We sell children's toys online under our own brand and want to add a remote control robot puppy, a corgi, for ages three and up.
Each one travels alone by courier, and toys like it mostly come back because of damage in the post or breakage in the first week.

1. Volume is 100,000 a year. Factory cost, with remote and charging lead, should stay under US$14 so that we can sell at about US$50.
2. The standing dog fits within 270 mm long, 145 mm wide and 310 mm high, and the remote within 155 x 90 x 40 mm. Together, with the remote's cells, they weigh no more than 700 g.
3. On hard indoor floors it goes forwards and backwards, turns on the spot, and crosses 3 m in 25 seconds or less.
4. It bows, lowering its chest by at least 20 mm, and is up again within 2 seconds. It also wags while on its feet, the tail's tip sweeping at least 30 mm.
5. Its head turns at least 15 degrees each way and keeps its pose.
6. It plays music, repeats speech, obeys spoken commands and answers a touch on the forehead. Its eyes light up.
7. The remote runs on two AA cells, works at 3 m from in front and from behind, and has one button that stops all movement.
8. A charge gives 45 minutes of play. Charging is from a USB-A port.
9. Our returns desk can change the dog's battery without opening the body.
10. Children will push it along, hold its legs or rump while they move, force its legs and twist its head. None of this may break it.
11. It meets EN 71-1 and EN 62115. Ears and tail withstand a pull of 90 N. Battery covers open only with a tool, and their screws cannot get lost.
12. It still works, with nothing loose, after its parcel drops 0.8 m on any side.

**Design reasoning**

**What the dog carries and what a child does to it**

Without its remote the dog should weigh about 0.5 kg, or 5 N, so driving and bowing take small forces. Hands set the real loads: a 90 N pull on ears and tail, and any joint stalled or forced. Every driven joint therefore needs a place where it gives way.

At 100,000 a year, moulds cost little per toy, so I mould all the hard plastic pieces. The money then sits in motors, boards and assembly, and the US$14 aim tells me to use few motors and repeat pieces. One wheel hub serves all three wheels. One worm wheel and one idler serve all three gear trains.

**Rolling on the paws**

Walking is the obvious alternative. A 71 mm leg swinging 15 degrees each way steps 2 x 71 x sin 15 = 37 mm. At two steps a second, 3 m takes about 41 seconds, which is too slow. I sink a driven 28 mm wheel in each front paw and put one free wheel under the rear. Three wheels always touch the floor, and the front two steer by their difference in speed.

A swivelling rear wheel would steer more freely, but the hind feet stand only about 28 mm apart, so a 28 mm wheel turned crosswise on a trailing fork would strike them. The rear fork is fixed to the rump instead. Its tyre is hard acetal and skids sideways, while the front tyres are soft TPE and grip.

Each wheel motor drives through a worm and spur gears, 66 to 1. It gives 0.5 mN m x 66 x 0.39 = 12.9 mN m, or 0.92 N at the tread, so 1.8 N in all for a 5 N dog. Speed is 7,300 / 66 = 111 rpm, or 0.16 m/s.

A worm cannot be driven backwards, so a child who presses the dog down and pushes it could strip the teeth. A ridged, sprung clutch on each front axle lets go at 44 mN m. That is above the 39 mN m of a motor stalled at 3.7 V, but a full pack's 4.2 V brings it to 44 mN m, so a wheel held fast may then slip the clutch, which is built to slip.

**One motor bows and wags**

Separate motors for bow and wag would be simpler to control, but would add a motor, a driver and a gear train. I use one motor at 141 to 1 with two cranks on its output shaft. The first, with 8.3 mm throw, swings both legs through 55 degrees by a link and rocker. The second, a quarter turn away with 4.5 mm throw, pushes a slider that twists the rump. Rocking the motor about the standing pose wags; whole turns bow and wriggle.

The motor gives 1.3 mN m x 141 x 0.35 = 64 mN m at the crank. The rocker's pin lies 17.9 mm from the shoulder, so at mid-stroke the legs get 64 x 17.9 / 8.3 = 138 mN m, and more towards both ends. I estimate that lifting the dog takes 87 mN m on average. The rear wheel stands only 9 mm behind the hip axis, so its sideways scrub hardly loads the wag.

**Legs that can be forced**

The dog parks with its crank on dead centre, where its weight puts no torque on the gears. But then a clutch in the gearbox cannot feel a forced leg either. So there are two. One at the output gear lets go at 0.1 N m when legs or rump are held. Another between rocker and shoulder shaft lets go at 0.47 N m. Pegs in arc slots stop the legs one degree past their range.

The shaft is 5 mm steel hexagon. At its 4 mm clip grooves the stress is 470 N mm / 12.6 mm³ = 37 MPa.

At the output clutch's limit, the last gear's teeth carry 100 N mm / 7 mm = 14 N, so that stage is 5 mm wide where the others are 3. Every mesh pairs acetal with nylon, and gears, axles and journals run greased in moulded holes. Ball bearings would buy nothing at these loads.

**A head posed by hand**

The brief asks for a head that turns and stays, not one that moves itself. A hand does that for the price of a foam ring. The torso halves end in a 45 mm hollow ball, the head's shells close round it, and the ring grips it. A lug meets two ribs at 20 degrees each way, so the lead inside is not wrung off. Webs tie those ribs to the skull.

**Hard shells, soft ends**

Shells are 1.9 mm ABS, tough and easy to mould, with lipped seams and self-tapping screws. The highest and rearmost parts are plush, so a blow from above or behind meets them first. Each ear is sewn to a 1.2 mm polypropylene anchor held in the head's seam: 90 N over the 14.4 mm² left beside its thread holes is 6.3 MPa. The tail's polypropylene stem sees 90 / 21 = 4.3 MPa.

**Supply, ears and eyes**

A protected 3.7 V, 500 mAh pack lies low in the belly. With everything stalled the dog draws 0.6 + 0.6 + 1.2 A for motors, 0.46 A for sound and 0.09 A for the rest: 2.95 A at 3.7 V. Freshly charged to 4.2 V it would draw about 3.3 A, over the 3 A that leads, plugs and switch are good for, so the controller must cap the motors' current. The pack unplugs behind a one-screw door and charges from a USB lead with the same plug. This saves a charging socket, and the dog cannot run while charging.

Infrared receivers look out through both dark pupils and through the back of the head. The speaker is in the skull and the microphone at the chest. One eight-core lead, plugged at both ends, runs through the neck's ball. The wheel motors' leads pass through windows in the shoulder journals, close to the axis, where they flex little.

**Building and opening it**

Each leg is closed round its finished wheel drive and screwed to its torso half. The right half then takes shaft, gearbox, link, hip yoke and board. The left motor's lead has a loop, so that it can be plugged before the torso closes. Collar, head, soles and rump follow; the battery goes in last. Collar and rump hide four of the torso's screws. The collar comes off only after the head. A deep repair therefore starts by removing head, collar, rump and soles, which I accept because the battery needs none of that.

**Check against the brief**

- Cost: not costed; parts, moulding and assembly must be priced against the US$14 before the moulds are ordered. The shared crank motor, hand-set head, repeated gears and missing charging socket serve it.
- Size: met, at about 240 x 130 x 275 mm; remote about 138 x 79 x 33 mm.
- Mass: met by estimate, at 620 g.
- Travel: 3 m in 19 seconds at loaded speed, met by calculation. Turning on the spot relies on the rear tyre skidding and is to be tested. The front toes stand close to the floor, so carpet is out.
- Bow: met. The body pitches about 15 degrees, so the chest drops 71.2 x (cos 10.5 - cos 50) = 24 mm. One turn at 55 rpm takes 1.1 seconds.
- Wag: met, at about 37 mm with the crank rocking 60 degrees each way. The legs bob about 13 degrees with it, the price of one motor.
- Head: turn met, at 20 degrees each way. The foam's hold is to be tested.
- Sound, speech, touch and lit eyes: provided for; recognition and touch to be tested.
- Remote: two AA cells and a stop key, met; range to be tested.
- Play time: missed at a steady 3 W, where 1.85 Wh lasts 37 minutes. Forty-five minutes needs an average below 2.5 W, which pauses may give; to be tested. Before the moulds are made, the pack must grow to at least 3 x 0.75 / 3.7 = 0.61 Ah plus a fifth for ageing, so 0.73 Ah, which takes a larger battery box and a longer charge. Where that box finds room has to be worked out, as the present one ends 0.3 mm under the gearbox.
- USB-A charging: met, but each charge means undoing the door's screw.
- Battery change: met, through the same door.
- Rough play: missed at the hip. Clutches and stops are in place, but a rump forced at the very end of its twist meets the second crank on dead centre, where no clutch yields. The rest is to be tested. Before the moulds are made, a sprung release must come between slider and yoke, letting go before either breaks, and stops on the torso must then catch the rump. The release's load has to be worked out, and it adds to the cost.
- Standards: missed at the tail. The covers' captive screws meet their part. In a straight pull the anchors' 6.3 and 4.3 MPa, even tripled at the thread holes, stay under polypropylene's yield of about 30 MPa. But a sideways pull at the tail's thread holes, 10.5 mm beyond the stem's square root, bends the 2.4 mm blade to 945 N mm / 13.4 mm³ = 70 MPa, and the 5 mm root to about 50. Before the moulds are made, the blade must grow to 5 mm and the root, with its slot in the rump, to 7 mm, which brings both under 20 MPa. The grip of the stem's one 5 mm screw has still to be worked out; a sideways pull on the ears, the stitching and the full standards are to be tested.
- Parcel drop: to be tested, once the packing, which isn't designed yet, is drawn.

The model still has the 500 mAh pack, the smaller battery box and the thinner tail stem, and it lacks the sprung release between slider and yoke and the torso stops for the rump.

design.py (build123d, millimetres) builds the pieces and their assembly, and ends with product, the parts list, where each made piece names the folder of its shop programs. Its other words: bodies: what moves as one, the first standing still; joins: how the copies of a body hold; joints: a tree, each at 0 in the pose drawn; holds_by: the pair that keeps a setting, or hand, or load; stops: copies that meet at the end of a range; loops: pins that close a linkage; couples: gears, screws, belts and cables; followers: pushed along until they touch; rolls: how it runs on the floor; cables: drawn only; order: each copy with the way it comes from, and how far; show: about six seconds of the product at work; along: threaded on before the wire is fixed; beside: lies by the product; yearly: how many are made in a year; spec: the ratings, loads, sizes and flows of such a product; turn: leaves its place by turning; drives: what moves each axis. Part 1 of 4:

FILE: design.py
"""Remote-controlled corgi puppy with its remote and charging lead. The dog faces -y and its left side is +x."""
import math
from bisect import bisect
from collections import namedtuple
from functools import cache
from itertools import accumulate

from build123d import *

X, Y, Z = Vector(1, 0, 0), Vector(0, 1, 0), Vector(0, 0, 1)
SIDES = (1, -1)
SUB = Mode.SUBTRACT

# Mouldings
WALL, THIN = 1.9, 1.3  # shells; gear cases and boxes
DRAFT, SHUT_OFF = 0.7, 3  # of walls; of a window's edges, along which core and cavity shut on each other
CORNER, BOX_CORNER = THIN / 2, 2.2  # gear cases and boxes: radius where two walls meet, and outside their upright corners
LIP = 1.2  # tongue at the seams
GATE_PIP = 1.7  # takes a pin gate, inside the nose and between the remote's cells
PLAY = 0.2

# Thread-forming screws and their bosses
SCREW_D, LONG_SCREW, SHORT_SCREW, WASHER_SCREW = 2.3, 8, 6.5, 5
PILOT, CLEAR, BOSS, WELL, WELL_BOSS, WELL_FLOOR = 1.85, 2.6, 5, 4.9, 7.3, 2

# Battery covers: a necked M2 screw, kept in its cover by a washer, runs in a brass insert
COVER_THREAD, COVER_SCREW, COVER_NECK, COVER_FLOOR, COVER_BOSS, INSERT_D, INSERT_LENGTH, KEEPER_D, KEEPER_T = 2, 10, (1.5, 6), 1.6, 6.4, 3, 4, 4, 0.4

# Axes, as (y, z) or y
SHOULDER, LEG_SWING = (-2, 84), 55
FRONT_AXLE, REAR_AXLE, WHEEL_R, WHEEL_W = (-15, 14), (79, 14), 14, 8
NECK_Y, NECK_Z, NECK_TURN, NECK_TILT = 12.5, 131, 20, 11
HIP_Y = 70

# Skins. Each lump: centre x, y, z; half sizes x, y, z; fullness; lean about x; blend with the lumps before (negative: a scoop).
Skin = namedtuple("Skin", "lumps centre pull spokes steps creases draft", defaults=((), 1.2))
HEAD_SEAM, LEG_SEAM, RUMP_SEAM, LEG_FLAT, SOLE_LEAN = 17, 37, 88, 26.3, 16
SMILE, CREASE_FROM, CREASE_DEPTH, CREASE_WIDTH = ((0, 143), (3, 142), (7, 141.5), (12, 143), (16, 146)), -32, 0.9, 1.8  # x and z
HEAD = Skin(((0, 19, 178, 48, 46, 46, 2.2, 0, 0),  # skull
             (0, 15, 152, 47, 44, 30, 2.5, 3, 14),  # jaw
             (22, -7, 148, 21, 20, 20, 2, 0, 10), (-22, -7, 148, 21, 20, 20, 2, 0, 10),  # cheeks
             (0, -31, 152, 17, 23, 13, 2.3, 4, 24),  # muzzle
             (0, -27, 138, 17, 24, 9.5, 2.2, -14, 8)),  # chin
            (0, HEAD_SEAM, 156), "y", 72, 42, SMILE)
TORSO = Skin(((0, 42, 72, 36, 48, 32, 2.7, 0, 0),  # barrel
              (0, 3, 77, 31, 29, 33, 2.4, 0, 6),  # chest
              (0, 73, 71.5, 34, 23, 31.5, 2.6, 0, 3),  # loin, which turns inside the rump
              (0, NECK_Y, 101, 33, 33, 15, 2, 0, 8)),  # withers
             (0, 24, 78), "x", 64, 22)
LEG = Skin(((34, -2, 83, 18, 19.5, 21, 2.1, 0, 0),  # shoulder
            (38, -5, 53, 14, 19, 35, 2.3, -9, 12),  # forearm
            (37, -20, 20, 23, 24, 19, 2.4, 26, 16),  # paw
            (37, -33, 15, 26, 18, 23, 2.6, 19, 6),  # side toes
            (37, -38, 17, 15, 19, 23, 2.4, 13, 2),  # middle toe
            (LEG_FLAT - 30, 0, 100, 30, 70, 55, 12, 0, -3),  # flat toward the chest
            (37, -16, -19, 90, 90, 30, 12, SOLE_LEAN, -3)),  # sole
           (LEG_SEAM, -10, 29), "x", 104, 40)
RUMP = Skin(((0, 93, 71.5, 42, 34, 38, 2.1, 0, 0),
             (33, 89, 56, 20, 25, 27, 2.2, -8, 10), (-33, 89, 56, 20, 25, 27, 2.2, -8, 10)),  # thighs
            (0, RUMP_SEAM, 68), "y", 60, 20)
FOOT = Skin(((36, 91, 16, 22, 25, 12, 2.6, 7, 0),
             (35, 97, 27, 13, 15, 13, 2.2, 0, 9),  # hock
             (34, 90, 39, 15.5, 17, 16, 2.2, 0, 6),  # shank
             (35, 77, 16, 20, 12, 12, 2.6, 0, 3),  # side toes
             (35, 73, 16.5, 11, 12, 12.5, 2.4, 0, 2),  # middle toe
             (36, 88, -20, 90, 90, 30, 12, 1, -3)),  # sole
            (36, RUMP_SEAM, 22), "y", 52, 28, draft=2)
NOSE_BACK, NOSE_Z = -45, 156
NOSE_GATE = Vector(4.4, NOSE_BACK, 157)  # a hole in the face clears it
NOSE = Skin(((0, NOSE_BACK, 157, 8.5, 10.5, 5, 2.3, 0, 0), (0, NOSE_BACK, 155, 5, 10.5, 4, 2.2, 0, 4)), (0, NOSE_BACK, NOSE_Z), "y", 24, 10)

# Fur strokes, row by row: the first one's place across the pull, their pitch, their count and their slant; the finest are left off
FUR_LENGTH, FUR_DEPTH, FUR_SECTION = 16, 0.15, 2
TORSO_FUR = ((26, 84, 5, 8, 20), (27, 64, 5.5, 7, 30))
LEG_FUR = ((-11, 84, 4.5, 5, 0), (-13, 62, 4.5, 5, -12))
RUMP_FUR = ((18, 80, 4.5, 3, 10), (21, 59, 5, 4, -15))

# Shell screws: two coordinates across the seam, and how far past the seam the two bosses meet
HEAD_SCREWS = tuple((s * x, z, past) for s in SIDES for x, z, past in ((12, 208, 17), (39.5, 187, 6), (33, 135, 14)))
TORSO_SCREWS = ((-6, 109, 0), (33, 109, 0), (79, 54, 8), (85, 88, 6))  # under collar and rump
NECK_SCREW, BELLY_SCREW, BELLY_LUG = (NECK_Y, 122.3, 0), (4.5, 4.5, 48.5), 5  # from the right; from below, at x, y, z
LEG_SCREWS = ((-43, 14, 5), (-14, 69, 0), (6, 60, 0))
RUMP_SCREWS = tuple((s * x, z, 0) for s in SIDES for x, z in ((40.5, 78), (40, 29)))

# Head
EYE, EYE_SIZE, EYE_TILT, EYE_BULGE, EYE_BACK, EYE_WALL = (26, 177), (13.4, 11.8), 12, 1.3, -6, 1.5
PUPIL, PUPIL_SIZE = (27, 179), (7.2, 8)
EYE_SCREW, EYE_BOARD, PUPIL_FLANGE = 17, (67, 41), 1.5
SPEAKER_Z, SPEAKER_SEAT, SPEAKER_D, SPEAKER_H, SPEAKER_SCREW, GRILLE_PITCH = 176, 58, 28, 4.5, 16.5, 4.2
FOIL_RISE, FOIL_D = 27, 18  # up the forehead
RECEIVER_AT, RECEIVER_SIZE, LENS_D = (0, 58.5, 197), (6, 7, 3.2), 4  # looks backward
HEAD_FLOOR, SOCKET_RIB, SOCKET_TOP = 128.6, 1.1, 142
STOP_WEBS, STOP_WEB_END, STOP_ROOT = (SOCKET_TOP, 136), 26, WALL / 4  # they brace the two ribs that stop the neck's lug
WELL_LAND = 0.7  # where a screw's well leaves the skull at a flat angle
# An ear, point by point: x and z of its edge, x and z of its lining's edge, height of the roll between them
EAR = ((3, 224.5, 10, 229, 8), (1.5, 229, 10, 231.5, 10), (4, 238, 13, 236.5, 11), (11, 249, 19.5, 244.5, 11), (21, 260, 27.5, 253, 11),
       (33, 269, 36.5, 260, 11), (44, 273, 43, 263, 11), (54, 268, 47.5, 259.5, 11), (59, 256, 50, 251, 11), (61, 240, 51.5, 239, 11),
       (60, 222, 51, 224, 11), (57, 207, 49.5, 213.5, 11), (54, 196, 48.5, 208, 10), (50, 192, 47, 205.5, 9), (46, 195, 45.5, 205.5, 7.5),
       (42, 202, 44, 207.5, 6), (36, 210, 39.5, 213.5, 6), (28, 216.5, 30.5, 220.5, 6), (18, 221, 20, 225.5, 6), (9, 223, 12.5, 227.5, 7))
EAR_MIDDLE, EAR_FLOOR, EAR_DEPTH, PLUSH, VELOUR = (35, 240), 6, 16, 1, 1
ANCHOR, ANCHOR_LEAN, ANCHOR_T, ANCHOR_HALF = (27.5, 217.2), 31, 1.2, 9

# Neck, collar and tag
DRUM_D, DRUM_FOOT, DRUM_TOP, DRUM_ROOF = 50, 105, 119.3, 116.8
BALL_R, BALL_TOP, BALL_MOUTH, NECK_LUG, LUG_Z = 22.5, 146, 31, (4, 25), (135, 140)
WASHER_D, WASHER_BORE, WASHER_T, WASHER_Z = 49.5, 42.5, 3, 126.2  # foam; the ball squeezes its width from 3.5 to 2.5
COLLAR_FOOT, COLLAR_TOP, COLLAR_R, COLLAR_PAWS = 105.7, 119, (34.5, 28.5), 4
COLLAR_BORE, COLLAR_REBATE = DRUM_D + 0.8, DRUM_D + 2.6  # the bore leaves it room to spring oval round the drum
HEART = ((0, -3, 0.8), (4.6, 0.6, 1.5), (2.2, 3, 1.5), (0, 1.6, 0))  # half of it
TAG_Z, TAG_BACK, TAG_T, TAG_PEGS, BONE_PEG, MIC_Z, MIC_Y = 83, -26.2, 1.6, (-5.5, 5), 7, 98, -18.6
TAG_SIZE, TAG_RIM, RIM_RISE = (28, 19, 5.5, 16), 1.2, 0.6

# Gears, all of module 0.5
MODULE, THINNING, FACE, GEAR_LENGTH, LEVEL, END_PLAY = 0.5, 0.03, 3, 6.8, 3.5, 0.15
SHIFT, LAST_FACE = 0.3, 5  # profile shift of the pinions, taken off their wheels; face of the body drive's last stage
PINION_Z, WORM_WHEEL_Z, IDLER_Z, AXLE_GEAR_Z, CLUTCH_GEAR_Z = 12, 18, 22, 24, 28
WORM_D, WORM_LENGTH, PIN_D, PIN_LENGTH, RUNNING, TAB = 5, 7, 2, 10, 0.12, 1.6
LONG_PIN = 20  # the last idler's: it runs on up the lid's tall boss, and bears near its root
WORM_GAP = (WORM_D + MODULE * WORM_WHEEL_Z) / 2
IDLER_GAP, AXLE_GAP, CLUTCH_GAP = (MODULE * (PINION_Z + z) / 2 for z in (IDLER_Z, AXLE_GEAR_Z, CLUTCH_GEAR_Z))
WHEEL_RATIO = WORM_WHEEL_Z * IDLER_Z * AXLE_GEAR_Z / PINION_Z ** 2  # 66
BODY_RATIO = WORM_WHEEL_Z * IDLER_Z ** 2 * CLUTCH_GEAR_Z / PINION_Z ** 3  # 141

# Overload clutches. Ridges: count, inner and outer radius, height. Spring: outside d, wire, active coils, fitted and free length
Clutch = namedtuple("Clutch", "ridges inner outer rise spring wire coils fitted free")
BODY_CLUTCH = Clutch(6, 3, 5, 0.5, 7, 0.8, 5, 12.4, 16.4)  # 16 N: lets go at 0.1 N m
WHEEL_CLUTCH = Clutch(6, 2.4, 4, 0.4, 4.7, 0.5, 4, 6.5, 10)  # 8 N: lets go at 0.044 N m
SHOULDER_CLUTCH = Clutch(3, 5, 8, 0.8, 11, 1.2, 5, 16, 25)  # 44 N: lets go at 0.47 N m; only one notch lies within the legs' swing

# Motors: across the round, across the flats, length, shaft d and length, front boss d and length, rear boss d and length
Motor = namedtuple("Motor", "d flats length shaft reach nose nose_length tail tail_length")
WHEEL_MOTOR, BODY_MOTOR = Motor(15.5, 12, 18.6, 1.5, 9.5, 5, 1.2, 5, 1.2), Motor(20, 15, 25, 2, 9.5, 6, 1.6, 10, 2)
CAN_EDGE = 0.5  # radius on the drawn can and its end cap

# Wheel drive, in its own frame: x up the leg from the axle, y forward, z outward from the motor's axis
DRIVE_X, DRIVE_LEAN, DRIVE_IDLER_ANGLE, DRIVE_MOTOR = 36, 14, 45, 21.5
DRIVE_DEEP, DRIVE_BACK, DRIVE_FRONT = 11.2, 7.45, 4.6
DRIVE_EARS, DRIVE_SCREW, WHEEL_FROM, AXLE_SPAN = ((25.5, 12.5), (25.5, -12.5)), (9, -7.5), 5, (-11, 13)
DOG_T, DOG_SLEEVE, AXLE_COLLAR = 1.3, 3.5, (4.8, 0.7)
HUB_D, HUB_LEAN, TREADS = 23, 0.015, 36

# Legs
CHEST_FLAT, RECESS_R, JOURNAL_D, JOURNAL_END, SHAFT_FLATS, SHAFT_HALF, SHAFT_LEAD = 25.5, 20.8, 20, 20, 5, 27.5, 0.8
JOURNAL_SCREW_R, JOURNAL_SCREW_ANGLE, STOP_R, STOP_ANGLE, STOP_D = 7.7, 117, 14.8, -35, 4.5
WINDOW_R, WINDOW = 6.4, (4, 5.6)  # passes the motor's plug, 3.4 x 4.5
CLIP_X, CLIP_D, CLIP_T, CLIP_GROOVE, THRUST_WASHER, SLEEVE_D = 14.4, 4, 0.7, 0.75, (6.4, 12, 1.6), 8.2  # DIN 6799 and ISO 7089
SOLE_AT, SOLE_HALF, SOLE_SPAN, SOLE_SCREW, SOLE_SEAT = (-40, 5.3), 20, (0, 21.5), (16.2, 16.5), 5
BAR_D, BAR_HALF, BAR_FLAT = 10, 23.7, 4.2

# Body drive, as (y, z), and sizes along x
HIP_THROW, TILLER, CRANK_Y, CRANK_Z, MOTOR_AT, WORM_Y, LAST_IDLER_ANGLE = 4.5, 21.6, 40, 68.1, (38.5, 88), 45.5, 8
CRANK, THROW = (CRANK_Y, CRANK_Z), (SHOULDER[1] - CRANK_Z) * math.tan(math.radians(LEG_SWING / 2))
ROCKER_PIN, CRANK_PIN, HIP_PIN = (SHOULDER[0] + THROW, CRANK[1]), (CRANK_Y + THROW, CRANK[1]), (CRANK_Y, CRANK[1] + HIP_THROW)
HIP_TWIST = math.degrees(math.atan(HIP_THROW / TILLER))
BOX_HALF, BOX_DEEP, BOX_EARS, BOX_SCREWS, BOARD_POSTS = 9, 16.7, ((24, 103), (60.5, 92)), ((26.5, 62.8), (57.3, 62.8)), ((27, 86), (59, 76.5))
CLUTCH_FACE, CRANK_FLATS, CRANK_HUB, ECCENTRIC_HUB = -14.4, 4, 8.4, 10.4
SPACER_FROM, SPACER_LENGTH, SPACER_THREAD, SPACER_SCREW, SPACER_FLOOR = -17, 25, 2, 6, 1.4
LINK_X, LINK_T, STUD_D, HIP_STUD_D, CAM_R, CAM_LIFT, HOME_STROKE = 12.3, 2.2, 4.6, 4, 10.9, 1.2, 0.9
SLIDER_T, SLIDER_POSTS = 2.8, (27, 55)
BOARD_X, BOARD_T, BOARD_EDGE = 19, 1.6, ((22, 54), (39, 54), (43, 58), (65, 58), (65, 95), (22, 95))

# Keyed sockets, JST XH (3 A, entered from the side), PH (2 A) and ZH (1 A)
Socket = namedtuple("Socket", "at poles series upright", defaults=(False,))  # upright: its row runs along the board's y
PITCH, PLUG_HEIGHT, XH_AXIS, XH_REACH = {"XH": 2.5, "PH": 2, "ZH": 1.5}, {"PH": 8, "ZH": 5.6}, 3.5, 11.5  # with the plug in
SOCKETS = {"battery": Socket((59, 67.4), 2, "XH"), "switch": Socket((49.2, 67.4), 3, "XH"),  # as (y, z); the switch's has a blank middle pole, so that the two cannot be swapped
           "body motor": Socket((31.5, 68), 2, "PH", True), "left motor": Socket((31.5, 75), 2, "ZH", True), "right motor": Socket((31.5, 81), 2, "ZH", True),
           "microphone": Socket((33, 87.5), 2, "ZH", True), "head": Socket((49, 73), 8, "ZH"), "home": Socket((61, 82.5), 2, "ZH")}
HEAD_SOCKETS = {"head": Socket((0, -16), 8, "ZH"), "speaker": Socket((5, -9), 2, "ZH"), "receiver": Socket((-5, -2), 3, "ZH"), "foil": Socket((0, 16), 2, "ZH")}
CELL_SOCKET, LAMP_PADS = Socket((51, 9), 2, "PH", True), (1.25, 15)

# Hip and rump
HIP_PIN_D, HIP_PIN_LENGTH, HIP_SPAN, HIP_RIB = 3, 30, (60, 80), 3.2
YOKE_Z, YOKE_END, YOKE_SCREW, YOKE_HEEL, YOKE_SPIGOT = 74.6, 112, 8, 14, 1.5
RUMP_MOUTH, RUMP_MOUTH_Z, RUMP_EDGE = (37.9, 33.2), 71.6, ((84, 118), (82.6, 88, 12), (54, 56), (40, 56), (40, 118))  # the edge leaves the lip a land
SHELF, SHELF_Z, FORK_SLOT, FORK_CHEEK = (13, 68), 32, 75, (4.6, 7.6)
TAIL, TAIL_R = (153, 77), 27
TAIL_PLUSH, TAIL_PAD, STEM_T, STEM_HALF, STEM_SQUARE = 3, 4, 2.4, 7, 5

# Battery bay and power switch
BAY, BAY_HALF, BAY_Z, DOOR_Z, DOOR_SCREW, DOOR_TAB, BAY_TAB = (14, 63.5), 15, (42, 54.8), 40.3, 18.6, 2.1, (46.4, 48.2)
PACK, PACK_Y, PACK_PLAY, PAD_T = (25, 34.5, 7), 25.5, 0.6, 1  # the cell with its protection board
PLUG_Y, PLUG_LENGTH, PAIR_LENGTH, CHANNEL_HALF, CHANNEL_Z, BAY_WINDOW = 27.4, 15, 27, 5.8, 56.9, (6.6, 51.5, 60.5)
SWITCH_AT, SWITCH_SIZE, SWITCH_TRAVEL, SWITCH_PITCH, SM_PITCH = (-6.5, -6, 50.5), (12.7, 6.7, 6.4), 2.2, 4.7, 2.5

# Remote, in its own frame: half its outline, each point with the width of the rounded shoulder there
REMOTE_EDGE = ((0, 24, 7), (13, 25.5, 7), (27.5, 30, 9), (40, 37.5, 13), (51, 40.5, 15), (62.5, 35.5, 15), (69, 22, 13), (67, 9, 9), (65, -2, 7),
               (66.5, -17, 11), (62, -31, 14), (48, -38, 14), (35, -33.5, 12), (23, -25, 9), (12, -21, 8), (0, -20, 8))
REMOTE_SEAM, REMOTE_TOP, KEY_SEAT, KEY_TOP, KEY_BOARD_Z, CLUSTER_X = 18, 29.8, 25.8, 32, 20.8, 36.5
KEYS = {"Arrow": ((0, 11.8, 14), (8, 10.6, 1.2), (8, 20, 7.4)),  # half of each key's outline, all of the leaf's
        "Half": ((8.7, 0.9, 1.2), (8.7, 8.9, 6.6)),
        "Shield": ((0, 8.5, 3), (5.3, 11, 5), (7.8, 18.5, 1.5)),
        "Leaf": ((8, 8.5, 1.2), (18, 10.5, 9), (24.5, 21, 1.2), (11.5, 19, 5)),
        "Paw": ((0, 4.6, 0.8), (2.4, 7, 2), (7, 6.2, 2), (7, 2.6, 0.8), (10.8, 2, 2), (10.3, -3, 2), (7, -3.5, 0.8), (6.5, -9.5, 2.5))}
KEY_CENTRES = {"Arrow": (0, 15.5), "Half": (0, 4.8), "Shield": (0, 14), "Leaf": (15, 14.5), "Paw": (0, -1.5)}
REMOTE_CREASE = ((30.5, 34), (23, 11), (11.5, 0), (9, -11), (0, -13))
REMOTE_SCREWS, KEY_BOARD_SCREWS = tuple((s * x, y) for s in SIDES for x, y in ((51, 26), (49, -24))), ((14.5, -11.5), (-14.5, -11.5))
KEY_BOARD = ((22, 19.5), (42, 21), (58, 17), (58, -14), (42, -21), (30, -21), (18, -15.5))  # half of it
KEY_BOARD_RESTS, KEY_BOARD_STAYS = tuple((s * 44, t * 9) for s in SIDES for t in SIDES), ((53, 14), (-53, 14))  # under it and over it
CELL_D, CELL_LENGTH, CELL_Y, CELL_Z, CELL_BAY, LID_T, LID_SCREW = 14.3, 50.3, 2, 9, (28, 15), 1.5, 33  # IEC R6
CONTACT_T, PLUS_RISE, CONTACT_FREE = 0.4, 1.2, 8  # the springs' free height: cells of 49.2 to 50.5 press them in by 3 to 4.3
PILL_D, PILL_T, KEY_TRAVEL = 3, 0.5, 0.9
REMOTE_AT, CHARGER_AT, LEAD_SPAN, ASIDE_TURN = (-175, -5), (-245, 185), 85, 32


def across(axis, at=0.0):
    """The plane square to an axis whose own x and y are (y, z), (x, z) or (x, y)."""
    return {"x": Plane.YZ.offset(at), "y": Plane.XZ.offset(-at), "z": Plane.XY.offset(at)}[axis]


def spot(axis, u, v, at):
    return across(axis, at).from_local_coords((u, v, 0))


def peg(start, way, d, length, draft=DRAFT):
    """A round boss, pin or hole of diameter d at its start, narrowing by the draft (negative: widening)."""
    plane, end = Plane(Vector(start), z_dir=way), d / 2 - length * math.tan(math.radians(draft))
    return Solid.make_cone(d / 2, end, length, plane) if draft else Solid.make_cylinder(d / 2, length, plane)


def outline(points, r=0.0, grow=0.0):
    """A polygon with corners of radius r, or of a point's own third number, grown outward."""
    p = [Vector(q[0], q[1]) for q in points]
    hand = math.copysign(1, sum(a.cross(b).Z for a, b in zip(p, p[1:] + p[:1])))
    corners = []
    for k, q in enumerate(points):
        a, b = (p[k] - p[k - 1]).normalized(), (p[(k + 1) % len(p)] - p[k]).normalized()
        turn = math.atan2(a.cross(b).Z, a.dot(b))
        tip = p[k] + (a + b).cross(Z) * (hand * grow / (1 + a.dot(b)))
        radius = q[2] if len(q) > 2 else r
        radius = radius and max(radius + grow * math.copysign(1, turn * hand), 0.1)
        back = radius * math.tan(abs(turn) / 2)
        corners.append((tip - a * back, tip + (b - a).normalized() * (radius / math.cos(turn / 2) - radius), tip + b * back))
    edges = []
    for (a, m, b), (c, _, _) in zip(corners, corners[1:] + corners[:1]):
        edges += [Edge.make_three_point_arc(a, m, b)] if (a - b).length > 1e-6 else []
        edges += [Edge.make_line(b, c)] if (c - b).length > 1e-6 else []
    return Wire(edges)


def prism(axis, points, start, end, r=0.0, draft=DRAFT, grow=0.0):
    """A pad, rib or pocket along an axis, with its outline at start and narrowing toward end by the draft."""
    first, last = across(axis, start), across(axis, end)
    if not draft:
        return Solid.extrude(Face(first * outline(points, r, grow)), last.origin - first.origin)
    return Solid.make_loft([first * outline(points, r, grow), last * outline(points, r, grow - abs(end - start) * math.tan(math.radians(draft)))], ruled=True)


def tub(axis, points, start, end, edge, r=0.0, grow=0.0):
    """A prism whose edges at end are rounded: the outside of a box, or its hollow."""
    solid, way = prism(axis, points, start, end, r, grow=grow), across(axis).z_dir * (end - start)
    return solid.fillet(edge, max(solid.faces(), key=lambda face: face.center().dot(way)).edges())


def coved(solids, radius=CORNER):
    """The solids as one, with a radius in each inside corner between them."""
    body, corners = solids[0].fuse(*solids[1:]).solid(), []
    for edge in body.edges():
        a, b = (face.normal_at(edge @ 0.5) for face in body.faces() if edge in face.edges())
        if a.dot(b) < 0.9 and body.is_inside(edge @ 0.5 + (a - b).normalized() * 0.02):
            corners.append(edge)
    return body.fillet(radius, corners)


def rect(u0, u1, v0, v1):
    return (u0, v0), (u1, v0), (u1, v1), (u0, v1)


def around(u, v, wide, high):
    return rect(u - wide / 2, u + wide / 2, v - high / 2, v + high / 2)


def block(x0, x1, y0, y1, z0, z1):
    return prism("z", rect(x0, x1, y0, y1), z0, z1, draft=0)


def polar(r, degrees):
    return r * math.cos(math.radians(degrees)), r * math.sin(math.radians(degrees))


def hexagon(flats):
    return [polar(flats / math.sqrt(3), 60 * k) for k in range(6)]


def paired(half):
    """A symmetric outline from its +u half."""
    return (*half, *((-u, *rest) for u, *rest in reversed(half) if u))


def curve(points, kink=0.0):
    """A smooth closed curve through points, in four arcs."""
    n, p = len(points) // 4, list(points) * 2
    way = lambda k, lean=0.0: ((p[k + 1] - p[k - 1]) * 8 - (p[k + 2] - p[k - 2])) / 12 + (p[k + 1] + p[k - 1] - p[k] * 2) * lean
    return Wire([Edge.make_spline(p[k:k + n + 1], [way(k, kink), way(k + n)], parameters=list(range(n + 1)), scale=False) for k in range(0, 4 * n, n)])


def lofted(rings):
    """A solid through rings of points; the faint kink in the last ring makes the loft pair them point for point."""
    return Solid.make_loft([*map(curve, rings[:-1]), curve(rings[-1], 0.05)])


@cache
def clay(skin, creased=False):
    """How far a point lies outside the blended lumps of a skin."""
    lumps = [(*lump[:7], *polar(1, lump[7]), lump[8]) for lump in skin.lumps]

    def height(x, y, z):
        whole = None
        for cx, cy, cz, a, b, c, n, cos, sin, blend in lumps:
            u, v, w = abs(x - cx) / a + 1e-9, abs((y - cy) * cos + (z - cz) * sin) / b, abs((z - cz) * cos - (y - cy) * sin) / c
            m = (u ** n + v ** n + w ** n) ** (1 / n)
            d = (m - 1) / math.hypot((u / m) ** (n - 1) / a, (v / m) ** (n - 1) / b, (w / m) ** (n - 1) / c)
            if whole is None:
                whole = d
            elif blend > 0:
                whole = min(whole, d) - max(blend - abs(whole - d), 0) ** 3 / (6 * blend ** 2)
            else:
                whole = max(whole, -d) + max(-blend - abs(whole + d), 0) ** 3 / (6 * blend ** 2)
        if creased and skin.creases and y < CREASE_FROM:
            whole += CREASE_DEPTH * math.exp(-(min(off_line(abs(x), z, a, b) for a, b in zip(skin.creases, skin.creases[1:])) / CREASE_WIDTH) ** 2)
        return whole

    return height


def off_line(u, v, a, b):
    du, dv = b[0] - a[0], b[1] - a[1]
    t = min(max(((u - a[0]) * du + (v - a[1]) * dv) / (du * du + dv * dv), 0), 1)
    return math.hypot(u - a[0] - t * du, v - a[1] - t * dv)


def reach(skin, start, way, depth=0.0, guess=10.0):
    """The distance from start, along way, to the surface that lies depth under a skin."""
    height, (x, y, z), (i, j, k) = clay(skin, not depth), start, way
    t, before, slope = guess, None, 1.0
    for _ in range(60):
        d = height(x + i * t, y + j * t, z + k * t) + depth
        if abs(d) < 0.002:
            break
        if before:
            slope = min(max((d - before[1]) / (t - before[0]), 0.15), 3)
        before, t = (t, d), t - min(max(d / slope, -4), 4)
    return t


@cache
def spokes(skin):
    """Directions in the seam's plane at even steps along the rim, closer where it turns, with the slope that gives each its draft."""
    plane, count = across(skin.pull), 360
    ways = [plane.y_dir.rotate(Axis((0, 0, 0), plane.z_dir), k) for k in range(count + 1)]
    rim = [way * reach(skin, skin.centre, way) for way in ways]
    sides = [b - a for a, b in zip(rim, rim[1:])]
    run = [0, *accumulate(side.length + 0.06 * (side.get_angle(sides[k - 1]) + side.get_angle(sides[(k + 1) % count])) for k, side in enumerate(sides))]
    out = []
    for n in range(skin.spokes):
        k = bisect(run, s := run[-1] * n / skin.spokes) - 1
        way = (rim[k] + sides[k] * ((s - run[k]) / (run[k + 1] - run[k]))).normalized()
        out.append((way, math.tan(math.radians(skin.draft)) / max(way.cross(sides[k].normalized()).length, 0.25)))
    return out


@cache
def profiles(skin, depth):
    """For each side of the seam and each spoke, (radius, height) from the rim to the crown; drafted, and meeting on one rim."""
    pull, out = {"x": X, "y": Y}[skin.pull], {1: [], -1: []}
    for way, slope in spokes(skin):
        rim = reach(skin, skin.centre, way, depth)
        for side in SIDES:
            top, t, row = reach(skin, skin.centre, pull * side, depth, 20), rim, []
            for k in range(skin.steps):
                c, s = polar(1, 89.3 * (1 - (1 - k / (skin.steps - 1)) ** 1.25))
                c, s = (v / math.hypot(rim * c, top * s) for v in (rim * c, top * s))
                t = reach(skin, skin.centre, way * c + pull * (side * s), depth, t)
                row.append([t * c, t * s])
            for upper, lower in zip(row[::-1], row[-2::-1]):
                lower[0] = max(lower[0], upper[0] + slope * max(upper[1] - lower[1], 0))
            out[side].append(row)
        rim = max(out[side][-1][0][0] for side in SIDES)
        for side in SIDES:
            short = rim - out[side][-1][0][0]
            for k, point in enumerate(out[side][-1]):
                point[0] += short * max(1 - 1.6 * k / skin.steps, 0) ** 2
    return out


@cache
def half(skin, side, depth=0.0):
    """The solid on one side of the seam, lofted through rings; under the skin it is the room, which runs on past the seam."""
    centre, pull = Vector(skin.centre), {"x": X, "y": Y}[skin.pull] * side
    rows = list(zip(spokes(skin), profiles(skin, depth)[side]))
    rings = [[centre + way * row[k][0] + pull * row[k][1] for (way, _), row in rows] for k in range(skin.steps)]
    if depth:
        rings.insert(0, [centre + way * (row[0][0] + 2 * slope) - pull * 2 for (way, slope), row in rows])
    middle = sum(rings[-1], Vector()) / skin.spokes
    normal = sum(((a - middle).cross(b - middle) for a, b in zip(rings[-1], rings[-1][1:] + rings[-1][:1])), Vector()).normalized()
    rings[-1] = [p - normal * (p - middle).dot(normal) for p in rings[-1]]
    return lofted(rings)


def seam_band(skin, side, share, start, end):
    """A slice inside the rim, share of the way through the wall, from start to end along that side's pull."""
    pull = {"x": X, "y": Y}[skin.pull] * side
    rim = [Vector(skin.centre) + way * (a[0][0] + share * (b[0][0] - a[0][0])) + pull * start for (way, _), a, b in zip(spokes(skin), profiles(skin, 0.0)[side], profiles(skin, WALL)[side])]
    return Solid.extrude(Face(curve(rim)), pull * (end - start))


def tongue(skin, side):
    return seam_band(skin, side, 0.53, -LIP, 0)


def rebate(skin, side):
    return seam_band(skin, side, 0.47, -1, LIP + PLAY).cut(seam_band(skin, side, 1.1, -2, 3))


def fur(skin, side, rows):
    """Shallow, staggered strokes, each swept along an arc that dips into the skin."""
    plane, pull, strokes = across(skin.pull, skin.centre["xy".index(skin.pull)]), {"x": X, "y": Y}[skin.pull] * side, []

    def over(at, high):
        point, normal = max(half(skin, side).find_intersection_points(Axis(plane.from_local_coords(at), pull)), key=lambda hit: hit[0].dot(pull))
        return point + normal * (FUR_SECTION + high)

    for u, v, pitch, count, slant in rows:
        along = Vector(polar(FUR_LENGTH / 2, slant - 90))
        for k in range(count):
            middle = Vector(u + k * pitch, v) + along * (0.3, -0.3, 0.1, -0.2)[k % 4]
            path = Edge.make_three_point_arc(over(middle - along, FUR_DEPTH), over(middle, -FUR_DEPTH), over(middle + along, FUR_DEPTH))
            strokes.append(Solid.sweep(Face(Wire.make_circle(FUR_SECTION, Plane(path @ 0, z_dir=path % 0))), path))
    return strokes


def meetings(skin, screws, way):
    """Where each pair of bosses meets; the screws travel along way."""
    axis = "xy".index(skin.pull)
    return [spot(skin.pull, u, v, skin.centre[axis]) + way * past for u, v, past in screws]


def pilot_bosses(points, way, length=60):
    return [peg(p, way, BOSS, length, -DRAFT) for p in points]


def pilot(start, way, depth):
    return peg(Vector(start) - way * 0.5, way, PILOT, depth + 0.5, 0.6)


def pilots(skins, points, way):
    """Pilot holes, cored toward the wall."""
    return [pilot(p, way, min(max(reach(s, p, way, WALL + 0.3) for s in skins if clay(s)(*p) < 0), 11)) for p in points]


def well_bosses(points, way, length=90):
    return [peg(p, -way, WELL_BOSS, length, -DRAFT) for p in points]


def wells(points, way, length=90):
    return [hole for p in points for hole in (peg(p - way * WELL_FLOOR, -way, WELL, length, -DRAFT), peg(p + way, -way, CLEAR, WELL_FLOOR + 2, 0))]


def stubs(screws, points, way):
    """What of the well bosses stands past the seam."""
    return [peg(p, -way, WELL_BOSS, past, -DRAFT) for (_, _, past), p in zip(screws, points) if past]


def cover_boss(seat, way, draft):
    """Above the seat on which a battery cover is screwed. It runs toward way, into a wall."""
    r = COVER_BOSS / 2
    return Pos(seat) * Rot(0, 0, way) * prism("z", ((-r, -r, r - 0.2), (r + 0.9, -r), (r + 0.9, r), (-r, r, r - 0.2)), 0, COVER_SCREW - COVER_FLOOR + 1.9, draft=draft)


def insert_seat(seat):
    return seat + Z * (COVER_NECK[1] - COVER_FLOOR)


def insert_holes(seat):
    """Room for the screw's thread and its keeper, then the insert's hole."""
    return [peg(insert_seat(seat), -Z, KEEPER_D + 0.3, COVER_NECK[1], -DRAFT), peg(seat, Z, INSERT_D, COVER_SCREW - COVER_FLOOR + 0.7, 0)]


def room(bodies, less=(), more=()):
    """The hollow of a shell: its bosses, ribs and pads are what is taken from it."""
    with BuildPart() as hollow:
        add([*bodies, *more], clean=False)
        if less:
            add(list(less), mode=SUB, clean=False)
    return hollow.part


def rooted(hollow, ribs, radius):
    """The hollow of a shell, rounded so that it leaves a radius in each inside corner along these ribs."""
    body, corners = hollow.solid(), []
    for edge in body.edges():
        if any(rib.shell().distance_to(edge @ 0.5) < 0.01 for rib in ribs):
            a, b = (face.normal_at(edge @ 0.5) for face in body.faces() if edge in face.edges())
            if a.dot(b) < 0.9 and not body.is_inside(edge @ 0.5 + (a - b).normalized() * 0.02):
                corners.append(edge)
    return body.fillet(radius, corners)


def tapered(axis, points, middle, ends, r=0.0, grow=0.0):
    """A prism that is widest at middle, where its mould parts."""
    return [prism(axis, points, middle, end, r, grow=grow) for end in ends]


def oval(centre, size, tilt=0.0, power=2.0, count=24):
    ring = [[math.copysign(abs(v) ** (2 / power), v) * s for v, s in zip(polar(1, 360 * k / count), size)] for k in range(count)]
    c, s = polar(1, tilt)
    return [(centre[0] + u * c - v * s, centre[1] + u * s + v * c) for u, v in ring]


def oval_prism(centre, size, start, end, grow=0.0, tilt=0.0, power=2.0, draft=DRAFT):
    """Along y, narrowing toward end by the draft."""
    less = abs(end - start) * math.tan(math.radians(draft))
    return lofted([[Vector(u, y, v) for u, v in oval(centre, [s + g for s in size], tilt, power)] for y, g in ((start, grow), (end, grow - less))])


def refined(rows):
    """A closed list of rows with another row curved in between each two."""
    p = list(rows) * 2
    return [row for k in range(len(rows)) for row in (p[k], tuple((9 * (b + c) - a - d) / 16 for a, b, c, d in zip(p[k - 1], p[k], p[k + 1], p[k + 2])))]


def inside(rings, depth, up):
    """The rings of the surface that lies depth inside a dome's; the first and the last stay flat."""
    out, last = [], len(rings) - 1
    for j, ring in enumerate(rings):
        normals = [(ring[(k + 1) % len(ring)] - ring[k - 1]).cross(rings[min(j + 1, last)][k] - rings[max(j - 1, 0)][k] if j else up).normalized() for k in range(len(ring))]
        hand = math.copysign(1, sum(a.cross(b).dot(up) for a, b in zip(ring, ring[1:] + ring[:1])))
        moves = [n * (-depth * hand) for n in normals]
        out.append([p + (m - up * (m.dot(up) + depth) if j == last else m) for p, m in zip(ring, moves)])
    return out


def dome_room(rings, depth, up, past=1.0):
    inner = inside(rings, depth, up)
    return lofted([*([p - up * min(past, 2 * k) for p in inner[0]] for k in range(math.ceil(past / 2), 0, -1)), *inner])


def mirrored(shape, plane=Plane.YZ):
    with BuildPart() as other:
        add(shape.mirror(plane), clean=False)
    return other.part


# ---------------------------------------------------------------- head
NECK, HEAD_BOSSES = Vector(0, NECK_Y, NECK_Z), meetings(HEAD, HEAD_SCREWS, -Y)
EYE_SEATS = [Vector(s * EYE[0], EYE_BACK - EYE_WALL, EYE[1] + t * EYE_SCREW) for s in SIDES for t in SIDES]
SPEAKER_SEATS = [Vector(s * SPEAKER_SCREW, SPEAKER_SEAT - SPEAKER_H, SPEAKER_Z) for s in SIDES]
GRILLE = [(0, 0), *(polar(GRILLE_PITCH * n, 60 * k / n) for n in (1, 2) for k in range(6 * n))]
FOIL_WAY = Vector(0, *polar(1, 180 - FOIL_RISE))
FOIL_AT = Vector(HEAD.lumps[0][:3]) + FOIL_WAY * (reach(HEAD, HEAD.lumps[0][:3], FOIL_WAY, WALL, 40) - 1.3)


def by_anchor(side, points):
    c, s = polar(1, -ANCHOR_LEAN)
    return [(side * (ANCHOR[0] + u * c - v * s), ANCHOR[1] + u * s + v * c) for u, v in points]


def socket_ribs(side):
    """They bear on the neck's ball. The rear two stop its lug, and webs tie them to the skull."""
    stop, start = Vector(NECK_LUG).rotate(Axis.Z, -NECK_TURN).X + 0.1, NECK_Y + side * 15
    bearers = [rect(s * stop, s * (stop + SOCKET_RIB), 120, SOCKET_TOP) for s in SIDES]
    webs = [rect(s * (stop + SOCKET_RIB / 2), s * STOP_WEB_END, z - SOCKET_RIB, z) for s in SIDES for z in STOP_WEBS if side > 0]
    return [prism("y", section, start, start + side * 55, draft=-0.55) for section in bearers + webs]


def head_inserts(side):
    """The floor round the neck, the ribs that bear on its ball and stop its lug, and the ribs that pinch the ears' anchors."""
    floor = prism("y", rect(-28, 28, 110, HEAD_FLOOR), HEAD_SEAM, HEAD_SEAM + side * 70, draft=-0.55)
    ribs = [prism("y", by_anchor(s, around(u, -3, 1.2, 12)), HEAD_SEAM + side * (ANCHOR_T / 2 + 0.1), HEAD_SEAM + side * 40, draft=-0.55) for s in SIDES for u in (-6, 6)]
    return [floor, *socket_ribs(side), *ribs]


def neck_socket(side):
    """The ball's seat and the friction washer's rebate; in the face both run out straight to the seam."""
    r, wide, foot, run = BALL_R + PLAY, WASHER_D / 2 + 0.1, WASHER_Z - 1, HEAD_SEAM + 3 - NECK_Y
    ball = Solid.make_sphere(r, Plane(NECK, z_dir=Y), angle2=0 if side < 0 else 90)
    rebate = peg((0, NECK_Y, foot), Z, 2 * wide, WASHER_T + 2, 0)
    wedge = prism("y", rect(-30, 30, WASHER_Z, WASHER_Z + WASHER_T + 0.1), NECK_Y + side * (wide + 1), HEAD_SEAM - 3 * side, draft=-0.55)
    if side > 0:
        return [ball, rebate & wedge]
    mouth = prism("z", paired(((wide, NECK_Y), (wide + 0.1, NECK_Y + run))), foot, foot + WASHER_T + 2, draft=0)
    return [ball, peg(NECK, Y, 2 * r, run, -SHUT_OFF), rebate.fuse(mouth) & wedge]


def head_notches(side):
    """For the ears' anchors."""
    return [prism("y", by_anchor(s, around(0, -1, 2 * (ANCHOR_HALF + PLAY), 5)), HEAD_SEAM - 3 * side, HEAD_SEAM + side * (ANCHOR_T / 2 + 0.1), draft=0) for s in SIDES]


def eye_opening(side, grow=0.15):
    return oval_prism((side * EYE[0], EYE[1]), EYE_SIZE, EYE_BACK, -32, grow, side * EYE_TILT)


def nose_pocket(grow, start):
    rim = [Vector(NOSE.centre) + way * (row[0][0] + grow) + Y * (start - NOSE_BACK) for (way, _), row in zip(spokes(NOSE), profiles(NOSE, 0.0)[-1])]
    return lofted([rim, [p - Y * 16 + way * 0.3 for p, (way, _) in zip(rim, spokes(NOSE))]])


def make_head_front():
    with BuildPart() as front:
        add([half(HEAD, -1), tongue(HEAD, -1)], clean=False)
        fittings = [*pilot_bosses(HEAD_BOSSES + EYE_SEATS, -Y), nose_pocket(1.6, NOSE_BACK + 1.6), peg(FOIL_AT, FOIL_WAY, 40, 10, 0)]
        add(room([half(HEAD, -1, WALL)], fittings + head_inserts(-1)), mode=SUB, clean=False)
        add([*map(eye_opening, SIDES), nose_pocket(0.15, NOSE_BACK), *head_notches(-1)], mode=SUB, clean=False)
        add(room(neck_socket(-1)), mode=SUB, clean=False)
        add([*pilots([HEAD], HEAD_BOSSES + EYE_SEATS, -Y), *(peg(p - Y, Y, CLEAR, 4, 0) for p in (Vector(NOSE.centre), NOSE_GATE))], mode=SUB, clean=False)
    return front.part


def well_lands():
    """The oval mouths of the four wells at the sides are cut square to the skin at their thin lips."""
    height, lands = clay(HEAD), []
    on_skin = lambda p: Vector(p.X, HEAD_SEAM + reach(HEAD, (p.X, HEAD_SEAM, p.Z), Y), p.Z)
    for boss in (p for p in HEAD_BOSSES if abs(p.X) > EYE[0]):
        mouth = on_skin(boss)
        out = sum((way * (height(*(mouth + way)) - height(*(mouth - way))) for way in (X, Z)), Vector()).normalized()
        r = WELL / 2 + (mouth.Y - boss.Y - WELL_FLOOR) * math.tan(math.radians(DRAFT))
        along = on_skin(mouth + out * (r + WELL_LAND)) - mouth
        plane = Plane(mouth + along * 0.4, x_dir=along, z_dir=along.cross(out.cross(Y)))
        lands.append(Solid.extrude(Face(Wire.make_ellipse(0.6 * along.length, r - 0.3, plane.offset(-1))), plane.z_dir * 3))
    return lands


def speaker_ring(seat):
    """It runs into the skull with a radius on both sides."""
    r = SPEAKER_D / 2
    section = ((r - 1, -1.5), (r + 1.3, -1.5), (r + 1.4, 2.7, WALL / 2), (r + 6, 3.6), (r + 6, 8), (r - 6, 8), (r - 6, 5.3), (r - 1.1, 3.5, WALL / 2))
    return Solid.revolve(Face(Pos(seat) * outline(section)), 360, Axis(seat, Y)).cut(peg(seat - Y * 2, Y, SPEAKER_D + 0.4, 2))


def make_head_back():
    seat, (x, y, z) = Vector(0, SPEAKER_SEAT, SPEAKER_Z), RECEIVER_AT
    with BuildPart() as back:
        add(half(HEAD, 1), clean=False)
        holder = prism("y", around(x, z, *RECEIVER_SIZE[:2]), y - 1.8, y + 8, draft=-DRAFT, grow=1.3).cut(prism("y", around(x, z, *RECEIVER_SIZE[:2]), y - 2.5, y, draft=0, grow=0.1))
        fittings = [*well_bosses(HEAD_BOSSES, -Y), speaker_ring(seat), holder, *(peg(p, Y, BOSS - 0.4, 15, -DRAFT) for p in SPEAKER_SEATS)]
        add(rooted(room([half(HEAD, 1, WALL)], fittings + head_inserts(1)), socket_ribs(1), STOP_ROOT), mode=SUB, clean=False)
        relief = prism("y", around(0, WASHER_Z, WASHER_D - 1.5, 2), HEAD_SEAM - 1, HEAD_SEAM + LIP + PLAY, draft=0)  # opens the seam's rebate into the washer's
        add([rebate(HEAD, 1), *head_notches(1)], mode=SUB, clean=False)
        add(relief, mode=SUB, clean=False)
        add(room(neck_socket(1)), mode=SUB, clean=False)
        add(stubs(HEAD_SCREWS, HEAD_BOSSES, -Y), clean=False)
        grille = [peg(seat + (u, 2, v), Y, 1.6, 8, 0) for u, v in GRILLE]
        add([*wells(HEAD_BOSSES, -Y), *grille, peg((x, y - 1, z), Y, LENS_D + 0.3, 8), *(pilot(p, Y, 7) for p in SPEAKER_SEATS)], mode=SUB, clean=False)
        add(well_lands(), mode=SUB, clean=False)
    return back.part


@cache
def behind_eye(depth):
    """All that lies behind the eye's dome, from depth under it."""
    def point(u, v):
        x, z = EYE[0] + u * EYE_SIZE[0], EYE[1] + v * EYE_SIZE[1]
        return Vector(x, HEAD_SEAM - reach(HEAD, (x, HEAD_SEAM, z), -Y, 0.0, 35) - EYE_BULGE * (1 - u * u - v * v) + depth + 0.2, z)
    steps = [k / 4 * 1.1 for k in range(-4, 5)]
    return Solid.extrude(Face.make_surface_from_array_of_points([[point(u, v) for u in steps] for v in steps], 0.05), Y * 35)


def pupil_plug(grow):
    return oval_prism(PUPIL, PUPIL_SIZE, EYE_BACK, -32, grow)


@cache
def make_left_eye():
    """A translucent cup that the lamps behind it light up."""
    lugs = prism("y", around(*EYE, 6, 2 * EYE_SCREW + 6), EYE_BACK, EYE_BACK - EYE_WALL, 2.9, 0)
    with BuildPart() as eye:
        add([eye_opening(1, 0) & behind_eye(0), lugs], clean=False)
        add(oval_prism(EYE, EYE_SIZE, EYE_BACK + 1, -32, -1.3, EYE_TILT, draft=1) & behind_eye(EYE_WALL + 0.3), mode=SUB, clean=False)
        add([pupil_plug(0.1), *(peg(p - Y, Y, CLEAR, 4, 0) for p in EYE_SEATS[:2])], mode=SUB, clean=False)
    return eye.part


def pupil_flange():
    return pupil_plug(1.3) & oval_prism(EYE, EYE_SIZE, EYE_BACK + 1, -32, -1.5, EYE_TILT, draft=1)


@cache
def make_left_pupil():
    """The smoked window through which the infrared receiver sees. Its flange seats behind the iris, so it cannot come out at the front."""
    with BuildPart() as pupil:
        add([pupil_plug(0) & behind_eye(0), pupil_flange() & behind_eye(EYE_WALL + 0.33)], clean=False)
        add(behind_eye(EYE_WALL + 0.3 + PUPIL_FLANGE), mode=SUB, clean=False)
    return pupil.part


def make_right_eye():
    return mirrored(make_left_eye())


def make_right_pupil():
    return mirrored(make_left_pupil())


def make_eye_board():
    with BuildPart() as board:
        with BuildSketch():
            Rectangle(*EYE_BOARD)
            with GridLocations(2 * EYE[0], 2 * EYE_SCREW, 2, 2):
                Circle(CLEAR / 2, mode=SUB)
        extrude(amount=BOARD_T)
    return board.part

def make_nose():
    seat = Vector(NOSE.centre)
    with BuildPart() as nose:
        add(half(NOSE, -1), clean=False)
        add(room([half(NOSE, -1, THIN)], [peg(p + Y * 3, -Y, d, 16, -DRAFT) for p, d in ((seat, BOSS - 1.1), (NOSE_GATE, GATE_PIP))]), mode=SUB, clean=False)
        add(pilot(seat, -Y, 7.5), mode=SUB, clean=False)
    return nose.part


def ear_rings(side):
    """The front (-1) rolls over from the seam and down to the lining's flat; the back (1) is a plain cushion."""
    rows = []
    for x, z, lx, lz, high in refined(EAR):
        edge = Vector(x, HEAD_SEAM, z)
        if side < 0:
            inward, over = Vector(lx - x, 0, lz - z), high - EAR_FLOOR
            roll = Edge.make_bezier(edge, edge - Y * (0.6 * EAR_FLOOR + 1.5 * over), edge + inward / 2 - Y * (EAR_FLOOR + 1.2 * over), edge + inward - Y * EAR_FLOOR)
            rows.append([roll @ (k / 10) for k in range(11)])
        else:
            inward = Vector(EAR_MIDDLE[0] - x, 0, EAR_MIDDLE[1] - z)
            rows.append([edge + inward * (1 - c ** 0.8) + Y * (EAR_DEPTH * s) for c, s in (polar(1, 6.6 * k) for k in range(14))])
    return [list(ring) for ring in zip(*rows)]


@cache
def ear_panel(side):
    with BuildPart() as panel:
        add(lofted(ear_rings(side)), clean=False)
        add(dome_room(ear_rings(side), PLUSH, Y * side), mode=SUB, clean=False)
    return panel.part


def make_left_ear_front():
    return ear_panel(-1)


def make_left_ear_back():
    return ear_panel(1)


def make_right_ear_front():
    return mirrored(ear_panel(-1))


def make_right_ear_back():
    return mirrored(ear_panel(1))


@cache
def make_left_ear_filling():
    with BuildPart() as filling:
        add(lofted(inside(ear_rings(1), PLUSH, Y)), clean=False)
        add(block(0, 70, 0, HEAD_SEAM + ANCHOR_T / 2, 180, 280), mode=SUB, clean=False)
    return filling.part


def make_right_ear_filling():
    return mirrored(make_left_ear_filling())


def make_ear_lining():
    with BuildPart() as lining:
        with BuildSketch():
            edge = [(lx, lz) if high > EAR_FLOOR else (x + (lx - x) / 4, z + (lz - z) / 4) for x, z, lx, lz, high in EAR]  # at the root it reaches the head
            add(Face(curve([Vector(p) - Vector(EAR_MIDDLE) for p in refined(edge)])))
        extrude(amount=VELOUR, dir=Z)
    return lining.part


def make_ear_anchor():
    with BuildPart() as anchor:
        with BuildSketch():
            add(Face(outline(paired(((ANCHOR_HALF, 24, 6), (ANCHOR_HALF, -3.3, 0), (14, -5, 0.5), (14, -10, 2))))))
            with GridLocations(8, 8, 2, 2, align=(Align.CENTER, Align.MIN)), Locations((0, 7)):
                Circle(1.5, mode=SUB)  # the thread passes through
        extrude(amount=ANCHOR_T / 2, both=True)
    return anchor.part


# ---------------------------------------------------------------- neck, collar, tag
def make_friction_washer():
    with BuildPart() as washer:
        with BuildSketch():
            Circle(WASHER_D / 2)
            Circle(WASHER_BORE / 2, mode=SUB)
        extrude(amount=WASHER_T)
    return washer.part


def collar_radius(z):
    return COLLAR_R[0] - 0.6 + (COLLAR_R[1] - COLLAR_R[0]) * (z - COLLAR_FOOT - 1.5) / (COLLAR_TOP - COLLAR_FOOT - 2)


def make_collar():
    low, high, bore, step, middle = COLLAR_FOOT, COLLAR_TOP, COLLAR_BORE / 2, COLLAR_REBATE / 2, (COLLAR_FOOT + COLLAR_TOP) / 2
    section = ((COLLAR_R[0] - 1.9, low, 0), (COLLAR_R[0], low, 0), (COLLAR_R[0] - 0.1, low + 2.2, 1), (collar_radius(low + 2.6), low + 2.6, 0), (collar_radius(middle) + 0.5, middle, 18),
               (COLLAR_R[1] + 0.1, high - 2.4, 0), (COLLAR_R[1], high, 1.2), (step + 0.2, high, 0.6), (step, high - 1.5, 0), (bore, high - 1.5, 0), (bore, high - 3.3, 0), (COLLAR_R[1] - 1, high - 3.3, 0), (collar_radius(middle) - 1.3, middle - 0.5, 0))
    with BuildPart() as collar:
        with BuildSketch(Plane.XZ):
            add(Face(outline(section)))
        revolve(axis=Axis.Z)
        pads = []  # embossed paw prints, with a heart between each two
        for k in range(COLLAR_PAWS):
            for along, up, r in ((0, -1.5, 6), (-3.4, 0.3, 1.8), (-1.3, 2.2, 1.8), (1.3, 2.2, 1.8), (3.4, 0.3, 1.8)):
                out = Vector(*polar(1, 360 * k / COLLAR_PAWS + math.degrees(along / collar_radius(middle))))
                normal = out * 0.89 + Z * 0.46
                top = out * (collar_radius(middle + up) + 0.42 - 0.055 * abs(up)) + Z * (middle + up) + normal * 0.4
                pads.append(Solid.make_sphere(r, Plane(top - normal * r, z_dir=normal), angle1=math.degrees(math.asin(1 - 0.9 / r))))
            out = Vector(*polar(1, 360 * (k + 0.5) / COLLAR_PAWS))
            face = Plane(out * (collar_radius(middle) + 0.4) + Z * middle, x_dir=Z.cross(out), z_dir=out * 0.89 + Z * 0.46)
            pads.append(face * Solid.make_loft([Pos(0, 0, z) * outline(paired(HEART), grow=grow) for z, grow in ((-1.2, 1.8), (-0.55, 1.8), (0.25, 0))], ruled=True))
        add(pads, clean=False)
    return collar.part


def bone_sketch(wide, high, r, waist, blend=1.6):
    with BuildSketch() as bone:
        with GridLocations(wide - 2 * r, high - 2 * r, 2, 2):
            Circle(r)
        Rectangle(wide - 2 * r, waist)
        fillet([v for v in bone.vertices() if abs(abs(v.Y) - waist / 2) < 0.01 and abs(v.X) < wide / 2 - r or abs(v.Y) < 0.01 and abs(v.X) > wide / 2 - r], blend)
    return bone.sketch


STRAP_FOOT, STRAP_TOP = (TAG_BACK, TAG_Z + 9.6), (-20.3, COLLAR_FOOT - 0.3)


def make_tag():
    """Plate and strap have a raised rim; on the strap stand three studs and a small bone."""
    front = TAG_BACK - TAG_T
    slope = (STRAP_TOP[0] - STRAP_FOOT[0]) / (STRAP_TOP[1] - STRAP_FOOT[1])
    edge = paired(((3.2, TAG_Z + 4.6), (3.2, 95, 12), (7, STRAP_TOP[1])))
    sink = lambda z: front + slope * max(z - STRAP_FOOT[1], 0)  # the strap's floor
    levels = (TAG_Z, STRAP_FOOT[1], STRAP_TOP[1])
    with BuildPart() as tag:
        with BuildSketch(across("y", TAG_BACK)):
            with Locations((0, TAG_Z)):
                add(bone_sketch(*TAG_SIZE))
        extrude(amount=TAG_T + RIM_RISE)
        fillet(tag.edges().group_by(Axis.Y)[0], 0.5)
        with BuildSketch(across("y", front)):
            with Locations((0, TAG_Z)):
                add(bone_sketch(*(size - TAG_RIM * k for size, k in zip(TAG_SIZE, (2, 2, 1, 2)))))
        extrude(amount=1, mode=SUB)
        side = ((TAG_BACK, TAG_Z), STRAP_FOOT, STRAP_TOP, *((sink(z) - RIM_RISE - 0.2, z) for z in levels[::-1]))
        add(prism("y", edge, -18, -30, draft=0) & prism("x", side, -9, 9, draft=0))
        add(prism("y", edge, -18, -30, draft=0, grow=-0.9) & prism("x", (*((sink(z) - 0.1, z) for z in levels), (-32, levels[-1]), (-32, TAG_Z)), -9, 9, draft=0), mode=SUB)
        for z in (90.2, 93, 95.7):
            add(Solid.make_sphere(1.1, Plane((0, sink(z) + 0.35, z), z_dir=(0, -1, slope * (z > STRAP_FOOT[1]))), angle1=5))
        with BuildSketch(Plane((0, sink(102) + 0.1, 102), x_dir=X, z_dir=(0, -1, slope))):
            with Locations(Rot(0, 0, -25)):
                add(bone_sketch(5.6, 3.2, 0.9, 1.6, 0.2))
        extrude(amount=0.6, dir=-Y)
        add([peg((0, TAG_BACK - 0.5, TAG_Z + dz), Y, 3, 3.5, 0) for dz in TAG_PEGS])
        add([peg((0, -15, MIC_Z), -Y, 2, 15, 0), *(peg((s * BONE_PEG, TAG_BACK + 1, TAG_Z), -Y, 2.4, 4, 0) for s in SIDES)], mode=SUB)
    return tag.part


def make_bone():
    front = TAG_BACK - TAG_T
    with BuildPart() as bone:
        with BuildSketch(across("y", front)):
            with Locations((0, TAG_Z)):
                add(bone_sketch(22.5, 15, 4, 8))
        extrude(amount=3.6)
        fillet(bone.edges().group_by(Axis.Y)[0], 2.6)
        add([peg((s * BONE_PEG, front, TAG_Z), Y, 2.34, TAG_T, 0) for s in SIDES])
    return bone.part


# ---------------------------------------------------------------- torso
TORSO_BOSSES = meetings(TORSO, TORSO_SCREWS, -X)
NECK_BOSS, BELLY_SEAT = meetings(TORSO, [NECK_SCREW], X), Vector(BELLY_SCREW)
BOX_SEATS = [Vector(-TAB, *p) for p in BOX_EARS]
SWITCH_TOP, HIP_PIN_FOOT = SWITCH_AT[2] + SWITCH_SIZE[2], (sum(HIP_SPAN) - HIP_PIN_LENGTH) / 2
SWITCH_FRAME = [*(around(SWITCH_AT[1] + s * (SWITCH_SIZE[1] / 2 + 0.9), SWITCH_TOP - 8, 1.2, 18) for s in SIDES),
                *(around(SWITCH_AT[1], z, SWITCH_SIZE[1] + more, 1.1) for z, more in ((SWITCH_AT[2] - 0.55, 2.6), (SWITCH_TOP - 3, 2.6), (SWITCH_TOP + 0.85, 2.8)))]


def shoulder_recess(side, grow=0.0):
    """The flat in which a leg swings."""
    y, z = SHOULDER
    r = RECESS_R
    points = ((y + r - 3.4, 40, 0), (y + r, z - 6, 30), (y + r, z + r, r - 0.2), (y - r * 0.42, z + r, r - 0.4), (y - 45, z + r * 1.42 - 45, 0), (y - 45, 40, 0))
    return prism("x", points, side * (CHEST_FLAT - grow), side * 45, draft=-1, grow=grow)


def journal_bore(side):
    return peg((side * (JOURNAL_END - 1), *SHOULDER), X * side, JOURNAL_D + 0.3, 8, -DRAFT)


def stop_slot(side):
    """The leg's peg meets its ends one degree past the range, and takes a forced leg's load off the link."""
    with BuildPart() as slot:
        with BuildSketch(across("x", side * (CHEST_FLAT - WALL / 2))), Locations(SHOULDER):
            SlotArc(Edge.make_circle(STOP_R, start_angle=STOP_ANGLE - LEG_SWING, end_angle=STOP_ANGLE), STOP_D + 0.5)
        extrude(amount=WALL / 2 + 0.5, both=True)
    return slot.part


def drum(side, grow=0.0):
    """Half the neck's drum; its top falls away from the seam by the draft, and its hollow is rounded under the roof."""
    top = DRUM_ROOF if grow else DRUM_TOP
    solid = peg((0, NECK_Y, DRUM_FOOT + grow), Z, DRUM_D + 2 * grow, 20, 0) & prism("x", rect(-20, 45, 90, top), side * (-2 if grow else 0), side * 30, draft=0.55)
    return solid.fillet(WALL / 2, solid.edges().filter_by(GeomType.BSPLINE)) if grow else solid


def ball(side, grow=0.0):
    """Half the ball on which the head is turned and tilted. Its hollow is open above and below, for the head's lead."""
    low, start = (DRUM_ROOF - 2, -2) if grow else (DRUM_TOP - 2, 0)
    high = BALL_TOP - start * math.tan(math.radians(SHUT_OFF))
    return Solid.make_sphere(BALL_R + grow, Plane(NECK, z_dir=X * side)) & prism("x", rect(-20, 45, low, high), side * start, side * 30, draft=SHUT_OFF)


def neck_holes():
    """Through the drum's roof, and through the ball's top, whose edge is left with a land."""
    return [peg((0, NECK_Y, DRUM_ROOF - 1), Z, 32.6, 3, 0), peg((0, NECK_Y, BALL_TOP - 3), Z, BALL_MOUTH, 4, 0)]


def neck_lug(side):
    """It meets two ribs in the head's back, so that the lead is not wrung off."""
    return prism("x", rect(NECK_Y + BALL_R - 3.5, NECK_Y + NECK_LUG[1], *LUG_Z), 0, side * NECK_LUG[0])


def belly_holes(side):
    """The belly's screw goes up through the left half into a lug of the right one."""
    return wells([BELLY_SEAT], Z, 30) if side > 0 else [peg(BELLY_SEAT - Z * 30, Z, PILOT, 30 + BELLY_LUG + 1, 0)]


def collar_barb(side):
    """The collar springs oval over the two barbs, and can be prised off them. A seat under each keeps it centred."""
    foot = COLLAR_TOP - 1.4
    barb, seat = peg((0, NECK_Y, foot), Z, DRUM_D + 1.7, 1.3, 40), peg((0, NECK_Y, foot), -Z, COLLAR_BORE - PLAY, 3, 0)
    return barb.fuse(seat) & prism("x", around(NECK_Y, foot, 10, 4), side * 23, side * 28, draft=0)
